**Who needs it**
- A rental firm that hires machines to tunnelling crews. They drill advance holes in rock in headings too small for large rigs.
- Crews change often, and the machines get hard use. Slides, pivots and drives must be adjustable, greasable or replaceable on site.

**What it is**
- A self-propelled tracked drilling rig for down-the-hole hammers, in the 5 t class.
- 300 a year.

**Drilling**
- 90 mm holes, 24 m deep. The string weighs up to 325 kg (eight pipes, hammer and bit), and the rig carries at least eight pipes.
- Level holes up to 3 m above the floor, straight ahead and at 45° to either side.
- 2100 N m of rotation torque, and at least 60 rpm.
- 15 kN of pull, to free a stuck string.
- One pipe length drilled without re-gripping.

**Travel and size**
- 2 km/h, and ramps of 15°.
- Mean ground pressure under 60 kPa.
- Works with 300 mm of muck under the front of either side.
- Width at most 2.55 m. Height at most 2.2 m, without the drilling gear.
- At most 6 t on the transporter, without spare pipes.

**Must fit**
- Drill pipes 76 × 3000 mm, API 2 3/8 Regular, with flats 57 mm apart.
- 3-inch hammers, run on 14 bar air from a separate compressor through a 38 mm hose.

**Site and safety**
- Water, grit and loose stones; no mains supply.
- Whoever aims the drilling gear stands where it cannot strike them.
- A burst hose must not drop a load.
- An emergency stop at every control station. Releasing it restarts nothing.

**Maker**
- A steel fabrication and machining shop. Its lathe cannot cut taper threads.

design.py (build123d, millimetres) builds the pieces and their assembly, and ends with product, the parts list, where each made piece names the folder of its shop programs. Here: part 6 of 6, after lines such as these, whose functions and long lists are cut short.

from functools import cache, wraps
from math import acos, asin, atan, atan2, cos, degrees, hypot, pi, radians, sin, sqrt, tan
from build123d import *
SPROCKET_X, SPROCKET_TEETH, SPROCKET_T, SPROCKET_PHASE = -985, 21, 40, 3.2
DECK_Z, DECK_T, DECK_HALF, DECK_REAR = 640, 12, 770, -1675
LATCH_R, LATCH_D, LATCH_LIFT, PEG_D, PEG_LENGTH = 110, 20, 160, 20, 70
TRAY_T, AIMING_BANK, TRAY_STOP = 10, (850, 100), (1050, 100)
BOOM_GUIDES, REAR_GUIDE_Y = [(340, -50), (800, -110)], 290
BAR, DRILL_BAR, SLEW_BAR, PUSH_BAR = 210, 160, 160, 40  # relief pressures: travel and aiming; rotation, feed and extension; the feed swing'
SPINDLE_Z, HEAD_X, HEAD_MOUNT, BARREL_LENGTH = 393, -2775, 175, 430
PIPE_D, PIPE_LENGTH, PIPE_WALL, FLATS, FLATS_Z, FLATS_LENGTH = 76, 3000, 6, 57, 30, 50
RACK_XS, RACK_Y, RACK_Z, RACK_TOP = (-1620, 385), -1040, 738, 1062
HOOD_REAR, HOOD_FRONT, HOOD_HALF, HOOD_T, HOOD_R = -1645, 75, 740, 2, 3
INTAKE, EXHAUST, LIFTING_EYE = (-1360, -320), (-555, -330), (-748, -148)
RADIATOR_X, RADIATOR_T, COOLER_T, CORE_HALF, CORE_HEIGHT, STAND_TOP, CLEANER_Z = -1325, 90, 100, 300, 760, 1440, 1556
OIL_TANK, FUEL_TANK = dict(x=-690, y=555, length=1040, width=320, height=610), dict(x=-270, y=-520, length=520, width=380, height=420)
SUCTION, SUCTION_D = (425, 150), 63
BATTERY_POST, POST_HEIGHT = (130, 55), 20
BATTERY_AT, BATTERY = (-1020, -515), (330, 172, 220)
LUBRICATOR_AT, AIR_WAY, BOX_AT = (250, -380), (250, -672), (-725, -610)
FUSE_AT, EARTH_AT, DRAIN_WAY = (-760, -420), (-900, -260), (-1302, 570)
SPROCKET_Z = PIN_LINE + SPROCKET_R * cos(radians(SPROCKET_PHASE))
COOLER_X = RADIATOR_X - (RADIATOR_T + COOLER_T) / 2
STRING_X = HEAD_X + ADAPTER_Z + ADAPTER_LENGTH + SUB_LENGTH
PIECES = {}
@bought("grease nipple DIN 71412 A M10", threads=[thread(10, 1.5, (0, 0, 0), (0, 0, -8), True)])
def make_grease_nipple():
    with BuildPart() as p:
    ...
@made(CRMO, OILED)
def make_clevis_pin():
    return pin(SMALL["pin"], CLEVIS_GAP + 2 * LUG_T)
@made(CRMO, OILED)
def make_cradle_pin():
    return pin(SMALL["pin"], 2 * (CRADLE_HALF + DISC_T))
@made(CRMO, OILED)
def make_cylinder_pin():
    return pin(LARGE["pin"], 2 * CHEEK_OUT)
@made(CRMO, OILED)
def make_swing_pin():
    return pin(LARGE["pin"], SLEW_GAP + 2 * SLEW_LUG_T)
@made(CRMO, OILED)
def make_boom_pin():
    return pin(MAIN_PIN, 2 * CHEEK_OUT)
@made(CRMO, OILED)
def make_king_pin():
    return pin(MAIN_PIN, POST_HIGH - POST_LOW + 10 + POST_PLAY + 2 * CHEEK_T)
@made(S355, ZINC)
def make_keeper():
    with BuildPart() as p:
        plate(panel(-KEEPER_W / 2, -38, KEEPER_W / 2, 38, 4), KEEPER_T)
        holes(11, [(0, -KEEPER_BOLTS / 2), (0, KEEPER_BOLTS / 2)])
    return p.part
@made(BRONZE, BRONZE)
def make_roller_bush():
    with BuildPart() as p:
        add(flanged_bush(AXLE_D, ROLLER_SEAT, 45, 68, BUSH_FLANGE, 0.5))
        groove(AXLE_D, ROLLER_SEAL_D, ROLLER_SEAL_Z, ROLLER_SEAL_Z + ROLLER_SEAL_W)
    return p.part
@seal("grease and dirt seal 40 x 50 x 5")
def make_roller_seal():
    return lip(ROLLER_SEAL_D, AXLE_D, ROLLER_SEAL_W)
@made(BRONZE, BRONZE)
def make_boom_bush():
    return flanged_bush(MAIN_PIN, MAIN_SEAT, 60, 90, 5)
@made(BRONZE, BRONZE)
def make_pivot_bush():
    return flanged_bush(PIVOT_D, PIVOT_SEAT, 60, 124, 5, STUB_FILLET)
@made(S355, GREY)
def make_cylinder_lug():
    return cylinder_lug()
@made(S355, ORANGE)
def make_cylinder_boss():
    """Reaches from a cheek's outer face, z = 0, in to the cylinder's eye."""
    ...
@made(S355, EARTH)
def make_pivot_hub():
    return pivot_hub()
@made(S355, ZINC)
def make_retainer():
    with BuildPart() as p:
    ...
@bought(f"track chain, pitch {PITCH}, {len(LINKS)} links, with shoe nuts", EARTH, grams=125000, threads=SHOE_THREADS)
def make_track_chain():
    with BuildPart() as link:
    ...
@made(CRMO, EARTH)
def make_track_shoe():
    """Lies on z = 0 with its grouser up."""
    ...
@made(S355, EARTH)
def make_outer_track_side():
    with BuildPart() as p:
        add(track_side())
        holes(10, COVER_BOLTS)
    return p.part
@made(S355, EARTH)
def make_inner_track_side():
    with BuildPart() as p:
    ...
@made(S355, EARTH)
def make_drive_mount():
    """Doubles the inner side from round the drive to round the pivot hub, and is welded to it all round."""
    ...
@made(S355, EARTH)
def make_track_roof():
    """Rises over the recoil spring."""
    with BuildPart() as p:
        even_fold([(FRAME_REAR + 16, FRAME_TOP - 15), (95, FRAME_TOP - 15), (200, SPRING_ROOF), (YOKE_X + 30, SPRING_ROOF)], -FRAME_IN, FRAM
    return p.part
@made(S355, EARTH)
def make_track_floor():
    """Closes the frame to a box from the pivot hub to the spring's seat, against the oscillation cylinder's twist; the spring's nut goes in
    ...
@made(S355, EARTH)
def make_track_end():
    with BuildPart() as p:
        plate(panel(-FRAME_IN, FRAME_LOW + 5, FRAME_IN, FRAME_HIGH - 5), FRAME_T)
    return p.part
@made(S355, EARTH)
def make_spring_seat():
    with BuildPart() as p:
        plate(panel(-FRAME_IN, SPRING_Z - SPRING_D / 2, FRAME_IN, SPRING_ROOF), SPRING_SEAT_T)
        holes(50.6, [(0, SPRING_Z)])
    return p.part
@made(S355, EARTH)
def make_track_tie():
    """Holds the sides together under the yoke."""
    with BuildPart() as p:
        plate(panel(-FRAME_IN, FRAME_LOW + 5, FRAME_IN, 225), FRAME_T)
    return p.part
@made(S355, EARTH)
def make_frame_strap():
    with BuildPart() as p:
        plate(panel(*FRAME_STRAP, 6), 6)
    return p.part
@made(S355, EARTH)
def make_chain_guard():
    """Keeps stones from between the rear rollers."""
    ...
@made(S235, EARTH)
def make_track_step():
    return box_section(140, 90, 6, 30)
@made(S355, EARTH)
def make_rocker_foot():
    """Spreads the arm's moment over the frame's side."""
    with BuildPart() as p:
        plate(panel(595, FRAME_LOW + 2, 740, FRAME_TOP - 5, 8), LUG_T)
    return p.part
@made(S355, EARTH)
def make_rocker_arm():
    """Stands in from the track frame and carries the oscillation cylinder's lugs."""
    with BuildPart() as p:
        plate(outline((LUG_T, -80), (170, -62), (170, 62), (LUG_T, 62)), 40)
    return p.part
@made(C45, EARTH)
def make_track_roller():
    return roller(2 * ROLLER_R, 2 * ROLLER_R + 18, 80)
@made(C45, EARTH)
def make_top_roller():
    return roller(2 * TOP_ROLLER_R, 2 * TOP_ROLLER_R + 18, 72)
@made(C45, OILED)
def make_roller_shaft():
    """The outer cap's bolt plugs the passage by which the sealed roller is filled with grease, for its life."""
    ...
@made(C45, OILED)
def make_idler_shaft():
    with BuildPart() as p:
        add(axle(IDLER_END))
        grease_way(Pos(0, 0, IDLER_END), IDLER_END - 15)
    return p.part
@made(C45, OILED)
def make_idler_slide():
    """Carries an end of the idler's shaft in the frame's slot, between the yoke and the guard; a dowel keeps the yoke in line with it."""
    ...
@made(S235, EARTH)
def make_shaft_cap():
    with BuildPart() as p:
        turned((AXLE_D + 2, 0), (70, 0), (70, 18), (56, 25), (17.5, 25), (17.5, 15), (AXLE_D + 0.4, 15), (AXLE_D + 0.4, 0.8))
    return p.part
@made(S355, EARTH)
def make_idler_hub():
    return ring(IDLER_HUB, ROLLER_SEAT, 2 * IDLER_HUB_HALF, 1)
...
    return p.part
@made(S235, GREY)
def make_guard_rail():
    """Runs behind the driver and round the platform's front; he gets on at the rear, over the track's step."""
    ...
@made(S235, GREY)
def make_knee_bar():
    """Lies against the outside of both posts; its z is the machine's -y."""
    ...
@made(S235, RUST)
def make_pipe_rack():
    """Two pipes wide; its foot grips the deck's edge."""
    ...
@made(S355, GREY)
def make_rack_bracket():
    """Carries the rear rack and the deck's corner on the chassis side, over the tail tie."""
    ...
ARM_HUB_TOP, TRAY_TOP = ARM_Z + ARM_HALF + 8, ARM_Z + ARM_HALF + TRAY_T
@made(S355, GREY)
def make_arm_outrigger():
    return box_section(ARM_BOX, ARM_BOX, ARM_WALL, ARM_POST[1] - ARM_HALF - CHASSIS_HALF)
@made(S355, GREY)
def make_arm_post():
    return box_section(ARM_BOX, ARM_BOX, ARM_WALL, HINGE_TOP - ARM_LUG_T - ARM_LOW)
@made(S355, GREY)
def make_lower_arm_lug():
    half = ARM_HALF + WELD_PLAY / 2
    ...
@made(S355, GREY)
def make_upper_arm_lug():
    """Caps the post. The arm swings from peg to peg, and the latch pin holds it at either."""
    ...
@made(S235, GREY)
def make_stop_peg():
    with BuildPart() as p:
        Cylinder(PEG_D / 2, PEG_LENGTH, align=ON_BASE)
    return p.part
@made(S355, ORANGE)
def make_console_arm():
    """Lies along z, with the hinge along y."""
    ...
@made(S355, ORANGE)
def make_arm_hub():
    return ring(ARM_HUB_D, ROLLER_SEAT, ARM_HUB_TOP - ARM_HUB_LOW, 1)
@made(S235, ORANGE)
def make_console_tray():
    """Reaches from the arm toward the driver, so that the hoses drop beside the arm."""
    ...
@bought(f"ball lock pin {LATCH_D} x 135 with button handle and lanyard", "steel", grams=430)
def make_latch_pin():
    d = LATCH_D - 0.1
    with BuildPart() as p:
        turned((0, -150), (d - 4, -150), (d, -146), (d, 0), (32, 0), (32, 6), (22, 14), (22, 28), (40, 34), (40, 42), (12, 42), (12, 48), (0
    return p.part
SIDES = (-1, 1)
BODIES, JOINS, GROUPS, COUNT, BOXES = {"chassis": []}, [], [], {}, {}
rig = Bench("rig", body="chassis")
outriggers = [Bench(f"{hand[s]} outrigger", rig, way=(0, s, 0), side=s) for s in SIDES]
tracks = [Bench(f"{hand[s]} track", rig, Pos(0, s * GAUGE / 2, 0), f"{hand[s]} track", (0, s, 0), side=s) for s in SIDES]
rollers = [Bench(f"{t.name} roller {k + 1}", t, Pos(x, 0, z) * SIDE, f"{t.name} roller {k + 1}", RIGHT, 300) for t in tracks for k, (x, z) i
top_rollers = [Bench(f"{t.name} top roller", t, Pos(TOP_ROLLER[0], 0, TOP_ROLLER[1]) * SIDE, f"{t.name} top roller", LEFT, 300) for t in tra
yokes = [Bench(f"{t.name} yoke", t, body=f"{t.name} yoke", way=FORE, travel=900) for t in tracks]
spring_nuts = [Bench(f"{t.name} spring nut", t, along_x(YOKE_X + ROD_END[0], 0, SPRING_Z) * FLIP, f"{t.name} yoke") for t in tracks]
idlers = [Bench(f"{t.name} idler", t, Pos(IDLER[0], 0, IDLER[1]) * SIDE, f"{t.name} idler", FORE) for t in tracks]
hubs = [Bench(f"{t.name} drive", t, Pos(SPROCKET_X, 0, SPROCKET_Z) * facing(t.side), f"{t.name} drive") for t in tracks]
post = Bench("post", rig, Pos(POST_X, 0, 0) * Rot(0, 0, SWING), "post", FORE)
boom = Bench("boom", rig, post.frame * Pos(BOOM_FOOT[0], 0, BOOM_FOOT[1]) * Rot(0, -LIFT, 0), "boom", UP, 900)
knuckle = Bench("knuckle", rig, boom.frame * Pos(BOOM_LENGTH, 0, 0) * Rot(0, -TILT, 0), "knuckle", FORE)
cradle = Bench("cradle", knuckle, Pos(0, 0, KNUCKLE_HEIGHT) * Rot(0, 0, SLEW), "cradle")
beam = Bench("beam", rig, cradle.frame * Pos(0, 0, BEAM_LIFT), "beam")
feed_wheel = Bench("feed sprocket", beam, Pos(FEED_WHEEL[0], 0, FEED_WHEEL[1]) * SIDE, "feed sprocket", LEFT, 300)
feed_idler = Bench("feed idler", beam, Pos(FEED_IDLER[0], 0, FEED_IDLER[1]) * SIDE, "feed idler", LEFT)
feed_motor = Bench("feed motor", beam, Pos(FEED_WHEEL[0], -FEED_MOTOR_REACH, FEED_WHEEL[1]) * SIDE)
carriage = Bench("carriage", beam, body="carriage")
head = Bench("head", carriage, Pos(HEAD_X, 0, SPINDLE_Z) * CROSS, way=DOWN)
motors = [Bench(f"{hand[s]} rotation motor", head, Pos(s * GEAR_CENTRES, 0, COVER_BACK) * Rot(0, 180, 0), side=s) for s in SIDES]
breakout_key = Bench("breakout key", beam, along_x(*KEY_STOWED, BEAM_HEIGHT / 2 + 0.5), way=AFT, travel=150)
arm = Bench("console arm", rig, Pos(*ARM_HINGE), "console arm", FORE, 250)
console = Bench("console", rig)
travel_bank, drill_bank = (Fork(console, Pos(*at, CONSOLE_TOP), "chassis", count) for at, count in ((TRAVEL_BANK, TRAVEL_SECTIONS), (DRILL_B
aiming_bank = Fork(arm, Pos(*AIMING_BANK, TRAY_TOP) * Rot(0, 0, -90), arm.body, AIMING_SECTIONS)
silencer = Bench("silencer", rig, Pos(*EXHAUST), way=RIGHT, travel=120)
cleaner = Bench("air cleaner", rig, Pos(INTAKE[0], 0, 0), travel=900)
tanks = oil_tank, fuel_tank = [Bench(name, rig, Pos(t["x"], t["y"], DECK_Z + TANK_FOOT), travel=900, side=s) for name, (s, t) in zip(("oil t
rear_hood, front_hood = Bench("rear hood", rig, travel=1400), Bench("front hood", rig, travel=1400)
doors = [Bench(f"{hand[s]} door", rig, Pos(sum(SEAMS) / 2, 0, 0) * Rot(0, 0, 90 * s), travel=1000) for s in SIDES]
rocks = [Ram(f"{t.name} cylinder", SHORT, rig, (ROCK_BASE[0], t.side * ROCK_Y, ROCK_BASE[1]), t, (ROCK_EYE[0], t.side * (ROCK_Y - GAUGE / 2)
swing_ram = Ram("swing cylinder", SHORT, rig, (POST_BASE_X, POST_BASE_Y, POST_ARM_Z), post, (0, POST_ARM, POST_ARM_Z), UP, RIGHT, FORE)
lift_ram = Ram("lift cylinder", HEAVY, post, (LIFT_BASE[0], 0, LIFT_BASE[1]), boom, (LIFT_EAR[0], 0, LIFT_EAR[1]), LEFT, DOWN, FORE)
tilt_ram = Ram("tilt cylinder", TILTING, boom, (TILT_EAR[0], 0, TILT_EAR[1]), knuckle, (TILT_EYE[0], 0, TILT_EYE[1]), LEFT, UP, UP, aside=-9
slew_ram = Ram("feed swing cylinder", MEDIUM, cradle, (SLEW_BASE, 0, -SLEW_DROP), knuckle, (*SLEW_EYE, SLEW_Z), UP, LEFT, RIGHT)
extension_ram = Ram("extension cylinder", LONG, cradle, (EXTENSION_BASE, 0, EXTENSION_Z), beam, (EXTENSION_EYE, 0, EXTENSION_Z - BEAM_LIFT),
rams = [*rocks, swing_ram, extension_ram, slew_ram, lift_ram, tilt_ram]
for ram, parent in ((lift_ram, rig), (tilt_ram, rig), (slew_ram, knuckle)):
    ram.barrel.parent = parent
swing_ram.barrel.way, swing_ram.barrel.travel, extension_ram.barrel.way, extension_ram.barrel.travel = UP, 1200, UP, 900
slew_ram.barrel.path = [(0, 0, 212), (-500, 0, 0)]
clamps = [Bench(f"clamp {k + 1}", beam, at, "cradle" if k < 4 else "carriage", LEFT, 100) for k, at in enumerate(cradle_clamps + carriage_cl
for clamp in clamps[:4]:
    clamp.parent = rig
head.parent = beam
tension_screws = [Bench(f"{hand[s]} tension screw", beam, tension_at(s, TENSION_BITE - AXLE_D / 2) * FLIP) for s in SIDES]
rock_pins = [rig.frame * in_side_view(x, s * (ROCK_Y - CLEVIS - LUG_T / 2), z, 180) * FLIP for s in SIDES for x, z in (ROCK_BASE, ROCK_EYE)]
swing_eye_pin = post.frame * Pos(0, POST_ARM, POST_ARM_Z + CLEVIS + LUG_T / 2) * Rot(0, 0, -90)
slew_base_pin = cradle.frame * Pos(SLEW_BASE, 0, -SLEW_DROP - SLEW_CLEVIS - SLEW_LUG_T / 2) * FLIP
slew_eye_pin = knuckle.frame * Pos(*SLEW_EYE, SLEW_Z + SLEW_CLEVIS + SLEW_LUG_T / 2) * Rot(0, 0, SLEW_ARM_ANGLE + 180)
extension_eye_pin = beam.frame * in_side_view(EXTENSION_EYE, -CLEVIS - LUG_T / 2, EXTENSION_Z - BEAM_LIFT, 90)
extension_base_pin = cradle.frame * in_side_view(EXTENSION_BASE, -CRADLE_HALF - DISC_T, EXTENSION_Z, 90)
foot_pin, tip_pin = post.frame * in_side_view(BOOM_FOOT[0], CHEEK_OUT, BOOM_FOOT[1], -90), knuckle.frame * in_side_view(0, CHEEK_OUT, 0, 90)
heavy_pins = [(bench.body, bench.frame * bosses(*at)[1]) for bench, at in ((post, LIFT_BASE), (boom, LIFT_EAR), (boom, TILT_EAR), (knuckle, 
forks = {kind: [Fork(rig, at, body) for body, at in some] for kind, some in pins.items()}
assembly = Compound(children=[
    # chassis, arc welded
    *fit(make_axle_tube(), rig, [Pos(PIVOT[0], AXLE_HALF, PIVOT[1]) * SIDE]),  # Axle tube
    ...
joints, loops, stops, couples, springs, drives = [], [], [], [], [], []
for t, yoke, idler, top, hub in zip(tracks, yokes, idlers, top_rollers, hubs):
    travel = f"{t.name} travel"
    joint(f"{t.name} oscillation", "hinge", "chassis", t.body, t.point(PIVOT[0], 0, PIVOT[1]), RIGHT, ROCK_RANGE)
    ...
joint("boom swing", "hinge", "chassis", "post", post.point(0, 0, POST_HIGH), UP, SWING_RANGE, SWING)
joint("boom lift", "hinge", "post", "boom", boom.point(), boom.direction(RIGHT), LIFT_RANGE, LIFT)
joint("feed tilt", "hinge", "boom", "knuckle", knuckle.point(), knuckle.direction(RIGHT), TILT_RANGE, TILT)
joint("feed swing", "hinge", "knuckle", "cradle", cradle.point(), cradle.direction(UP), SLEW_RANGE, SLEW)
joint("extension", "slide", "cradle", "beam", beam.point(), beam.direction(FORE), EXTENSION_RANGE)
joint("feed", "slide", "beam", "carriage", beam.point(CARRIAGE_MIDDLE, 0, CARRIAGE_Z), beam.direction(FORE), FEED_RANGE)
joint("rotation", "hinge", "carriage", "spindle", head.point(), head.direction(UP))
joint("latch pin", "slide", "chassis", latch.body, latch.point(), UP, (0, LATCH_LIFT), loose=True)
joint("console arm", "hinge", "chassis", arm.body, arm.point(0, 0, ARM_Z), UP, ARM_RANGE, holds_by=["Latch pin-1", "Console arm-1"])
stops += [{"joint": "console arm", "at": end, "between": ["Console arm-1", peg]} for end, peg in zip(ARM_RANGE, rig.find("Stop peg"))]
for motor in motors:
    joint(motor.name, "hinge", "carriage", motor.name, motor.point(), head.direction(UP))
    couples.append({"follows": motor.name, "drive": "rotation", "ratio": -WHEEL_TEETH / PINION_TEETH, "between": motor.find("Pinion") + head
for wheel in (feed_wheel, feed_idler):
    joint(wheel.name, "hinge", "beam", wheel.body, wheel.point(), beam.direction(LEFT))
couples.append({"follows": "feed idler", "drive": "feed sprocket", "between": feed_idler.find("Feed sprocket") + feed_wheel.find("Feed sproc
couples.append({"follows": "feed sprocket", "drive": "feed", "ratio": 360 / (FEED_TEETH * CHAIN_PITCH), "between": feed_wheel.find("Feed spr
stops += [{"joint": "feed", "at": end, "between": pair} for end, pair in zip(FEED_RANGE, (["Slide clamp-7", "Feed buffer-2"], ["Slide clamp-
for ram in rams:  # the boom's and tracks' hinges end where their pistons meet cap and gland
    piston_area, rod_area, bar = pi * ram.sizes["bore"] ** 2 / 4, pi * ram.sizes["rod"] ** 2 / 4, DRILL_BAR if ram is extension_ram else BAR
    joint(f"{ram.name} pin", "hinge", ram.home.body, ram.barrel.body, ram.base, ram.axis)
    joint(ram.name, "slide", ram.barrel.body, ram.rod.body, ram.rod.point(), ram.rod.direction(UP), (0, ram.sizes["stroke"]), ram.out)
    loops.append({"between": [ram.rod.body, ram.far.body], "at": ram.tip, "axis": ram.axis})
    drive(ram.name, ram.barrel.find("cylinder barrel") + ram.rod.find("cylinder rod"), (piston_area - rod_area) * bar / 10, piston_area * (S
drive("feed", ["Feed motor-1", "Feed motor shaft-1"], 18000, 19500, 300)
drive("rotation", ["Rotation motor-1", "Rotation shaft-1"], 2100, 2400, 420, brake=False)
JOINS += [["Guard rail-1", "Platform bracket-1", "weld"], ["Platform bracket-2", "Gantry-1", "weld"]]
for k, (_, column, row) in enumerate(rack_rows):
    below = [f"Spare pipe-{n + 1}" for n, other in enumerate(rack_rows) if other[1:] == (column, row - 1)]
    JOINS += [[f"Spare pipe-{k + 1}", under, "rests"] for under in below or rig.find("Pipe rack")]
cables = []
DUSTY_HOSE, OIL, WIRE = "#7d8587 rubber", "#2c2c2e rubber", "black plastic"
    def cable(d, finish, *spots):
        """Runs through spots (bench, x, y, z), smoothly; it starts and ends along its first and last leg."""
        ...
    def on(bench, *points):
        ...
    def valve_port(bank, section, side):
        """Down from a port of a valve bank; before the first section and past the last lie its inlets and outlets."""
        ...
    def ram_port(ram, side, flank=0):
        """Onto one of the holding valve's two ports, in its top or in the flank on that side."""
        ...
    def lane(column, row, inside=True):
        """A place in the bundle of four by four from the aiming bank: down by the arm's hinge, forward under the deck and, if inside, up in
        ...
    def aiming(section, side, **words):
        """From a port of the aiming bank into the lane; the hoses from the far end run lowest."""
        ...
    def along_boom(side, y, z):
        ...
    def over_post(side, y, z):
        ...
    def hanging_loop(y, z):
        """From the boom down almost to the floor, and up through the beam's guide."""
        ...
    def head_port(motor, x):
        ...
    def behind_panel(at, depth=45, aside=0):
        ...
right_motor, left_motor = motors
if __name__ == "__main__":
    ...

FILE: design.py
    for side in SIDES:
        # to the head and the feed motor, along the right of the boom
        y = side * 14 + 20
        cable(24, OIL, *valve_port(drill_bank, 1, side), *on(rig, (250 + y, 520, 930)), *over_post(-1, y, -8), *along_boom(-1, y, -8), *hanging_loop(y, -8), *on(beam, (-965, -240 + y, 440), (-1150, -240 + y, 550)),
              *on(carriage, (-1600, -250 + y, 455), (-2300, -250 + y, 440), (-2750, -265 + y, 555), (-2990, -215 + y, 610)), *head_port(right_motor, side * 20))
        cable(24, OIL, *on(right_motor, (side * 52, 30, 170), (side * 78, 60, 170)), *on(carriage, (-3060 + side * 60, -70, 585), (-3085 + side * 30, 70, 600)), *head_port(left_motor, side * 20))
        cable(22, OIL, *valve_port(drill_bank, 0, side), *over_post(-1, y, -38), *along_boom(-1, y, -38), *hanging_loop(y, -38), *on(beam, (-1060, -250 + y, 190), (-1300, -240 + y, 140), (-2000, -250 + y, 110), (-2600, -280 + y / 2, 125 + y)),
              *on(feed_motor, (180, side * 20, 202), (92, side * 20, 202)))
        # to the extension cylinder, with a loop that lasts to the end of the tilt; one of the two droops under the barrel
        y = side * 10 - 32
        droop = [(115, 70, 370), (155, 10, 480), (255, 0, 545), (300, 0, 640), (235, 0, 735), (110, 20, 800), (85, 55, 880), (105, 75, 960)] if side < 0 else [(60, 135, 400), (40, 120, 760), (105, 85, 960)]
        cable(16, DUSTY_HOSE if side < 0 else OIL, *aiming(4, side), *on(rig, (60, 500 + y, 760), (170 + y, 400, 880)), *over_post(-1, y, -38)[1:], *along_boom(-1, y, -38), *on(boom, (1100, -240 + y, -240), (1380, -300 + y, -430), (1720, -320 + y, -470), (1930, -300 + y, -220), (1960, -290 + y, 120)),
              *on(extension_ram.barrel, (110, 170 + y / 2, 210), *droop), *ram_port(extension_ram, side, -1))
        # to the other cylinders, along the left of the boom
        y = side * 12
        cable(16, OIL, *aiming(3, side), *on(rig, (80, 530 + y, 770)), *over_post(1, y, 0), *along_boom(1, y, 0), *on(boom, (1100, 200 + y, -240), (1400, 250 + y, -450), (1720, 290 + y, -400), (1830, 300 + y, -80)), *on(cradle, (380, 260 + y, -160), (800, 235 + y, -150)), *ram_port(slew_ram, side))
        cable(16, OIL, *aiming(2, side), *on(rig, (70, 530 + y, 795)), *over_post(1, y, 36), *along_boom(1, y, 36)[:1], *on(boom, (540, 225 + y, 20), (680 + y, 215 + y, 60)), *ram_port(tilt_ram, side))
        cable(16, OIL, *aiming(1, side), *on(rig, (90, 520 + y, 745), (420, 440 + y, 760), (640, 470 + y, 790)), *on(post, (300, 450 + y, 760), (470 + y, 330 + y, 600), (380 + y, 170, 470)), *ram_port(lift_ram, side, 1))
        cable(16, OIL, *aiming(0, side, inside=False), *on(rig, (-230 + y, 590 - y, 575), (-110 + y, 420, 570), (-105 + y, 240, 585)), *ram_port(swing_ram, side, -1))
        y = side * 22
        cable(16, OIL, *valve_port(travel_bank, 1, side), *on(rig, (320 + y, 370, 850), (420, 520 + y, 760), (600, 600 + y, 770), (700, 690 + y, 850)), *ram_port(rocks[1], side))
        cable(16, OIL, *valve_port(travel_bank, 0, side), *on(rig, (310 + y, 170, 890), (315 + y, 0, 890), (325 + y, -150, 870), (378, -240 + y / 2, 790), (430, -330 + y, 760), (600, -540 + y, 770), (700, -690 + y, 850)), *ram_port(rocks[0], side))
        # to the track motors, under the deck and down behind the sprockets
        for t, section in zip(tracks, (0, 1)):
            between_sides = (-190 if t.side < 0 else 40) + y
            cable(24, OIL, *valve_port(travel_bank, 2 + section, side), *on(rig, (290 + y, 280 + 70 * section, 730), (290 + y, 270 + 70 * section, 640), (280 + y, 200, 585), (230, 80 + y, 530), (130, between_sides / 2, 505), (0, between_sides, 520), (-285, between_sides, 525)),
                  *on(rig, (-680 - y, between_sides, 545), (-835 - y, t.side * 310, 560), (-835 - y, t.side * 450, 560), (-790 - y, t.side * 570, 490)), *on(t, (SPROCKET_X + 190 - y, -t.side * 310, SPROCKET_Z + 70 + y / 2), *[(SPROCKET_X + x, -t.side * 275, SPROCKET_Z + y) for x in (95, 60)]))
    # the feed motor's case drain hangs in a loop of its own
    cable(20, DUSTY_HOSE, *valve_port(drill_bank, DRILL_SECTIONS, 1), *on(rig, (280, 560, 950)), *over_post(-1, 30, 28), *along_boom(-1, 30, 28), *on(boom, (930, -135, -200), (960, -150, -520), (1130, -150, -680)),
          *on(beam, (-820, 20, -1030), (-875, -190, -920), (-950, -205, -700), (-995, -215, -440), (-1010, -228, -200), (-1010, -228, 105), (-1070, -225, 190), (-1300, -205, 150), (-2000, -215, 120), (-2600, -270, 150)), *on(feed_motor, (180, 0, 228), (92, 0, 228)))
    for t in tracks:  # the track motors' case drains
        start = [(SPROCKET_X + 40, -t.side * 295, SPROCKET_Z), (SPROCKET_X + 40, -t.side * 320, SPROCKET_Z)]
        way = [(-880, -580, 400), (-890, -520, 535), (-905, -350, 560), (-1085, -130, 548), (-1250, 100, 570), (-1300, 440, 570)] if t.side < 0 else [(-1030, 570, 370), (-1230, 550, 480)]
        cable(12, OIL, *on(t, *start), *on(rig, *way, *[(DRAIN_WAY[0] + dx, DRAIN_WAY[1] + 8 * t.side, z) for dx, z in ((0, 585), (0, DECK_Z), (30, 690), (70, 693))]))
    cable(62, "#6d7a80 plastic", *on(beam, (-985, -220, 330), (-965, -220, 440), (-1150, -220, 550)), *on(carriage, (-1600, -230, 455)))  # spiral guard
    # air: from the compressor's hose on the floor, through the lubricator, to the swivel
    ax, ay = LUBRICATOR_AT
    cable(50, DUSTY_HOSE, *on(rig, (-2750, 420, 25), (-2420, 330, 40), (-2265, 300, 300), (-2130, 300, 565), (HOOD_REAR + 40, REAR_GUIDE_Y, 525), (-1350, 100, 500), (-1085, -250, 480), (-285, -280, 480), (-110, -310, 540), (-40, -420, 560), (40, -560, 550), (AIR_WAY[0] - 40, AIR_WAY[1], 560), (*AIR_WAY, DECK_Z), (ax, ay - 280, 800), (ax, ay - 190, 890), (ax, ay - 150, 890)))
    cable(50, DUSTY_HOSE, *on(rig, (ax, ay + 150, 890), (ax, ay + 185, 890), (340, -110, 990), (500, -160, 1090)), *on(post, (0, -220, 1095)), *along_boom(-1, -25, 28), *hanging_loop(-25, 28), *on(beam, (-927, -285, 420), (-960, -275, 690), (-1200, -270, 795)),
          *on(carriage, (-1640, -285, 590), (-2100, -315, 420), (-2900, -330, 385), (-3150, -290, 393)), *on(head, (-125, 0, COVER_BACK - SWIVEL_LENGTH - 188), (-75, 0, COVER_BACK - SWIVEL_LENGTH - 188)))
    # oil: tank, pumps, valves, cooler, filter
    cable(80, OIL, *on(oil_tank, *[(SUCTION[0], -tank_wall - out, SUCTION[1]) for out in (62, 100)]), *on(rig, (-265, 120, 860), (-265, 62, 865)))
    from_pump = lambda x: on(rig, (x, 0, 960), (x, 0, 985), (x + 10, 95, 1070), (x + 50, 200, 1030))
    to_cooler = lambda z: on(rig, (-120, 370, z + 190), (-400, 345, z + 330), (-1220, 355, z + 340), (-1360, 420, z + 370), (COOLER_X, 360, z + 380), (COOLER_X, CORE_HALF, z + 380))
    cable(28, OIL, *from_pump(-265), *on(rig, (-30, 440, 880), (HOOD_FRONT, 570, 865), (215, 620, 900)), *valve_port(drill_bank, DRILL_SECTIONS, -1)[::-1])  # 45 cm3 to the rotation's inlet
    cable(28, OIL, *from_pump(-160), *on(rig, (10, 240, 870), (190, 230, 885)), *valve_port(travel_bank, -1, -1)[::-1])  # 45 cm3 to travel
    cable(20, OIL, *aiming(-1, -1), *on(rig, (15, 520, 780), (10, 330, 960)), *from_pump(-72)[::-1])  # 16 cm3 to the aiming bank
    cable(20, OIL, *aiming(AIMING_SECTIONS, -1), *on(rig, (50, 560, 800), (220, 515, 900)), *valve_port(drill_bank, -1, -1)[::-1])  # and on to the feed's inlet
    cable(20, OIL, *aiming(AIMING_SECTIONS, 1), *on(rig, (-35, 540, 760)), *to_cooler(750))
    cable(32, OIL, *valve_port(travel_bank, TRAVEL_SECTIONS, 1), *on(rig, (250, 420, 840), (60, 410, 810)), *to_cooler(790))
    cable(32, OIL, *valve_port(drill_bank, DRILL_SECTIONS, 1), *on(rig, (250, 600, 850), (50, 480, 840)), *to_cooler(830))
    cable(38, OIL, *on(rig, (COOLER_X, CORE_HALF, 720), (COOLER_X, 345, 720), (-1370, 420, 800), (-1280, 460, 1060), (-1255, 525, 1270), (-1150, 555, 1313), (-1095, 555, 1313)))
    # engine: coolant, air, fuel and its return
    tail = shifted([FILLERS[-1]], (FUEL_TANK["x"], FUEL_TANK["y"]))[0]
    cable(58, OIL, *on(rig, (HOOD_FRONT - 45, *FUEL_NECK), (0, *FUEL_NECK), (-120, FUEL_NECK[0] + 5, 1280), (*tail, 1165), (*tail, 1133)))  # the filler hose
    cable(45, OIL, *on(rig, (-1100, 70, 1270), (-1140, 80, 1280), (-1230, 195, 1348), (-1280, 200, 1350)))
    cable(45, OIL, *on(rig, (-1145, 130, 830), (-1180, 140, 815), (-1240, 232, 722), (-1280, 240, 715)))
    cable(75, OIL, *on(rig, (INTAKE[0], 180, CLEANER_Z), (INTAKE[0], 220, CLEANER_Z), (-1190, 300, 1520), (-990, 170, 1380), (-980, 162, 1285)))
    cable(12, OIL, *on(rig, (-560, -520, 693), (-600, -515, 697), (-620, -380, 740), (-520, -310, 770), (-390, -270, 765), (-330, -150, 720), (-330, 150, 720), (-420, 330, 800), (-700, 320, 980), (-850, 295, 1030), (-850, 255, 1030)))
    cable(10, OIL, *on(rig, (-820, 255, 1080), (-820, 290, 1085), (-500, 280, 1200), (-330, 0, 1200), (-60, -230, 1000), (40, -330, 800), (55, -470, 710), (45, -515, 695), (20, -520, 693)))
    # gauge lines: rotation, feed and air
    for (y, z), source in zip(GAUGES[::2], (valve_port(drill_bank, DRILL_SECTIONS, -1), valve_port(drill_bank, -1, 1), on(rig, (ax - 95, ay, 880), (ax - 125, ay + 10, 880), (112, 0, 880), (110, 200, 880)))):
        cable(6, OIL, *source, *on(rig, (120, y - 60, 880), (20, y - 40, 900), (-25, y, z - 90), (0, y, z), (25, y, z)))
    # the hand throttle's push-pull cable
    cable(8, WIRE, *behind_panel(THROTTLE)[::-1], *on(rig, (-90, 560, 1120), (-130, 380, 1085), (-330, 290, 1085), (-700, 275, 1130), (-880, *SPEED_LEVER[1:]), (SPEED_LEVER[0] + 8, *SPEED_LEVER[1:])))
    # the air lever's supply, and its signal to the air valve
    for side in SIDES:
        z = 940 + 10 * side
        cable(6, OIL, *on(rig, (ax - 30, ay - 120, z), (ax - 65, ay - 120, z), (135, -410, z), (125, -120, z - 80), (HOOD_FRONT, -30, z - 90), (10, 110, z + 60), (-20, 560, z + 290)), *behind_panel(AIR_LEVER, aside=5 * side))

    for x in RACK_XS:  # tie wire over the pipes, from horn to horn of each rack
        top, outer = RACK_Z + 5 * PIPE_D, RACK_Y - PIPE_D / 2 - 13
        cable(3, "#3a2a26 paint", *on(rig, (x, outer, RACK_TOP), (x, outer + 8, RACK_TOP + 10), (x, RACK_Y + PIPE_D - 16, top), (x, RACK_Y + PIPE_D + 15, top + 3), (x, RACK_Y + 1.5 * PIPE_D + 13, RACK_TOP + 53)))

    # Supply rails
    #   24 V battery rail: two 12 V 100 Ah batteries in series, fuse 250 A, isolator 250 A, 35 mm2 to the starter (4 kW) and back to the engine block,
    #   which an earth strap ties to the deck; the alternator charges it with 35 A.
    #   24 V fused rail: from the starter's terminal through the 15 A fuse to plug J1 and fuse F1 (10 A) of the relay board, 2.5 mm2, two cores; it feeds the key switch on J2, three cores.
    #   24 V run rail, from the key: lamp 1.2 A and three gauges 0.3 A through F3 on J6, two cores each; the gauges' senders are on the engine.
    #   24 V safe rail: from the run rail through the three stop buttons in series on J3, 1.5 mm2; an earthed pole stands between J3's two, so that a bridge blows F1.
    #   Through the contact of K1 it feeds the fuel solenoid, 1.5 A, and the air solenoid, 0.35 A, by F2 on J4, two cores each, and the contact of K2, which feeds the starter's relay, 2 A, on J5.
    #   Only the key's start contact pulls K1 in, and its wire passes the air lever's contact, two cores, which is closed only at off; K1 then holds itself from its own contact.
    #   A stop button so stops the engine and the pumps and dumps the hammer's air; the spring brakes and holding valves then shut. Nothing restarts when it is released.
    #   Oil, at the 2200 rpm that the hand throttle sets: 90 L/min at 160 bar to rotation, 90 L/min at 210 bar to travel and oscillation,
    #   and 32 L/min at 210 bar to the aiming bank, which carries it over to the feed at 160 bar.
    #   Every drive is worked by a hand valve, and none has an encoder.
    def post_of(battery, side):
        x, y, z = BATTERY_AT[0] + side * BATTERY_POST[0], BATTERY_AT[1] + battery * (BATTERY[1] / 2 - BATTERY_POST[1]), DECK_Z + BATTERY[2] + POST_HEIGHT
        return on(rig, (x, y, z), (x, y, z + 35))

    def plug(name, gland):
        """From a plug of the board out through one of the box's glands."""
        (x, y), (across, z) = PLUGS[name], GLANDS[gland]
        way = [(x, y, STANDOFF + 14), (x, y + 3, z - 6), ((x + 3 * across) / 4, BOX_Y - 22, z), *[(across, BOX_Y + out, z) for out in (-BOX_WALL, 20, 35)]]
        return on(rig, *[(BOX_AT[0] + x, BOX_AT[1] + y, DECK_Z + z) for x, y, z in way])

    def fuse(end, way):
        """Out of one end of a fuse: way -1 is the main fuse."""
        return on(rig, *[(FUSE_AT[0] + end * x, FUSE_AT[1] + 18 * way, DECK_Z + z) for x, z in ((50, 28), (85, 40))])

    def loom(k):
        """Forward between the engine and the fuel tank, well under the silencer."""
        return on(rig, (-620, -380, 750 + 9 * k), (-530, -305, 750 + 9 * k), (-200, -290, 750 + 9 * k))

    starter = on(rig, (-640, -290, 940), (-610, -240, 985), (-600, -205, 937))
    cable(12, "red plastic", *post_of(-1, 1), *post_of(1, 1)[::-1])
    cable(12, WIRE, *post_of(-1, -1), *on(rig, (-1190, -420, 950), (-1060, -215, 900), (-1050, -160, 900)))
    cable(10, WIRE, *on(rig, (-900, -160, 850), (-900, -215, 840), (*EARTH_AT, 720), (*EARTH_AT, DECK_Z + 5)))
    cable(12, "red plastic", *post_of(1, -1), *on(rig, (-1040, -450, 950), (-860, -438, 915), (-832, -438, 780)), *fuse(-1, -1)[::-1][1:])
    cable(12, "red plastic", *fuse(1, -1), *loom(0), *on(rig, (-10, -150, 950), (-30, 200, 1270)), *behind_panel(ISOLATOR, aside=-6))
    cable(12, "red plastic", *behind_panel(ISOLATOR, aside=6)[::-1], *on(rig, (-45, 210, 1260), (-10, -165, 965), (-200, -285, 830), (-520, -305, 850)), *starter)
    cable(8, "red plastic", *on(rig, (-1010, -200, 1060), (-970, -215, 1060), (-720, -280, 960)), *starter[1:])
    cable(6, "red plastic", *fuse(1, 1), *on(rig, (-660, -350, 800)), *starter)
    cable(8, WIRE, *plug("supply", 0), *on(rig, (-795, -465, 705), (-835, -420, 715)), *fuse(-1, 1)[:1])
    cable(8, WIRE, *plug("key", 1), *on(rig, (-725, -455, 705)), *loom(1), *on(rig, (0, -130, 950), (-30, 330, 1300), (-40, 600, 1340)), *behind_panel(KEY_SWITCH))
    cable(5, WIRE, *plug("stop", 2), *on(rig, (-695, -455, 705)), *loom(2), *on(rig, (5, -130, 960), (-35, 330, 1330), (-50, 600, 1430)), *behind_panel(STOP_BUTTONS[0], aside=5))
    cable(6, WIRE, *behind_panel(KEY_SWITCH, aside=6)[::-1], *on(rig, (-50, 690, 1320)), *behind_panel(AIR_LEVER))
    cable(7, WIRE, *on(arm, (*TRAY_STOP, TRAY_TOP - 45), (*TRAY_STOP, TRAY_TOP - 70), (900, 165, 880)), *lane(3, 3), *on(rig, (-10, 620, 900), (-70, 700, 1200), (-70, 695, 1400)), *behind_panel(STOP_BUTTONS[0]))  # out and back, two cores
    cable(5, WIRE, *behind_panel(STOP_BUTTONS[0], aside=-5)[::-1], *on(rig, (-40, 400, 1560), (-20, -250, 1400), (-20, -450, 1270)), *behind_panel(STOP_BUTTONS[1], aside=-5))
    cable(5, WIRE, *behind_panel(STOP_BUTTONS[1], aside=5)[::-1], *on(rig, (-30, -310, 1130)), *loom(3)[::-1], *plug("stop", 3)[::-1])
    cable(6, WIRE, *plug("fuel", 4), *loom(4)[:2], *on(rig, (-360, -262, 760), (-310, -120, 715), (-310, 150, 715), (-390, 290, 900), (-700, 260, 1090), (-760, 220, 1090), (-800, 215, 1090)))
    cable(6, WIRE, *plug("fuel", 5), *loom(6), *on(rig, (-20, -130, 820), (HOOD_FRONT, -55, 830), (118, -110, 880), (125, -420, 1000), (ax - 50, ay - 120, 1000), (ax - 16, ay - 120, 1000)))
    cable(6, WIRE, *plug("starter", 6), *on(rig, (-640, -400, 820), (-560, -310, 880), (-560, -262, 880)))
    cable(6, WIRE, *plug("lamp", 7), *loom(5), *on(rig, (10, -130, 980), (0, -20, 1300)), *behind_panel(LAMP, 16))
    for k, at in enumerate(GAUGES[1::2]):
        cable(5, WIRE, *behind_panel(LAMP, 16)[::-1], *on(rig, (-50, 250, 1450)), *behind_panel(at, 50, -8))
        cable(5, WIRE, *behind_panel(at, 50, 8)[::-1], *on(rig, (-250, 300, 1400), (-560 - 60 * k, 260, 1190), (-570 - 60 * k, 190, 1180), (-570 - 60 * k, 125, 1180)))

    product = {
        "name": "Crawler down-the-hole drill rig",
        "yearly": 300,
        "pieces": PIECES,
        "bodies": BODIES,
        "joins": JOINS,
        "joints": joints,
        "loops": loops,
        "stops": stops,
        "couples": couples,
        "springs": springs,
        "drives": drives,
        "tools": [{"on": "Saver sub-1", "at": beam.point(STRING_X, 0, SPINDLE_Z), "payload_kg": 325}],  # eight pipes, hammer and bit
        "cables": cables,
        "tolerances": {"together": [["Gear case", "Case cover"]]},
        "order": GROUPS + rig.steps,
        "show": [
            {"move": {"right track travel": 180, "left track travel": 180}, "seconds": 1},
            {"move": {"latch pin": LATCH_LIFT}, "seconds": 0.2},
            {"move": {"console arm": 90}, "seconds": 0.5},
            {"move": {"latch pin": 0}, "seconds": 0.2},
            {"move": {"lift cylinder": 340, "tilt cylinder": 170}, "seconds": 1.5},
            {"move": {"swing cylinder": 83, "feed swing cylinder": -254}, "seconds": 1.5},
            {"move": {"extension cylinder": -500}, "seconds": 1},
            {"move": {"feed": 3000, "rotation": 1080}, "seconds": 3, "steady": True}],
        "spec": {
            "grams": 5000000,
            "volts": 24,
            "loads": [{"in": ram.barrel.find("cylinder barrel")[0], "bar": bar} for ram, bar in ((lift_ram, BAR), (swing_ram, BAR), (extension_ram, DRILL_BAR))] + [{"joint": "rotation", "newton_metres": 2100}],
            "flows": [{"of": "air", "bar": 14, "in": head.point(-70, 0, COVER_BACK - SWIVEL_LENGTH - 188), "out": beam.point(STRING_X + PIPE_LENGTH + HAMMER_LENGTH - 12, 0, SPINDLE_Z), "bore": 15}]},
    }
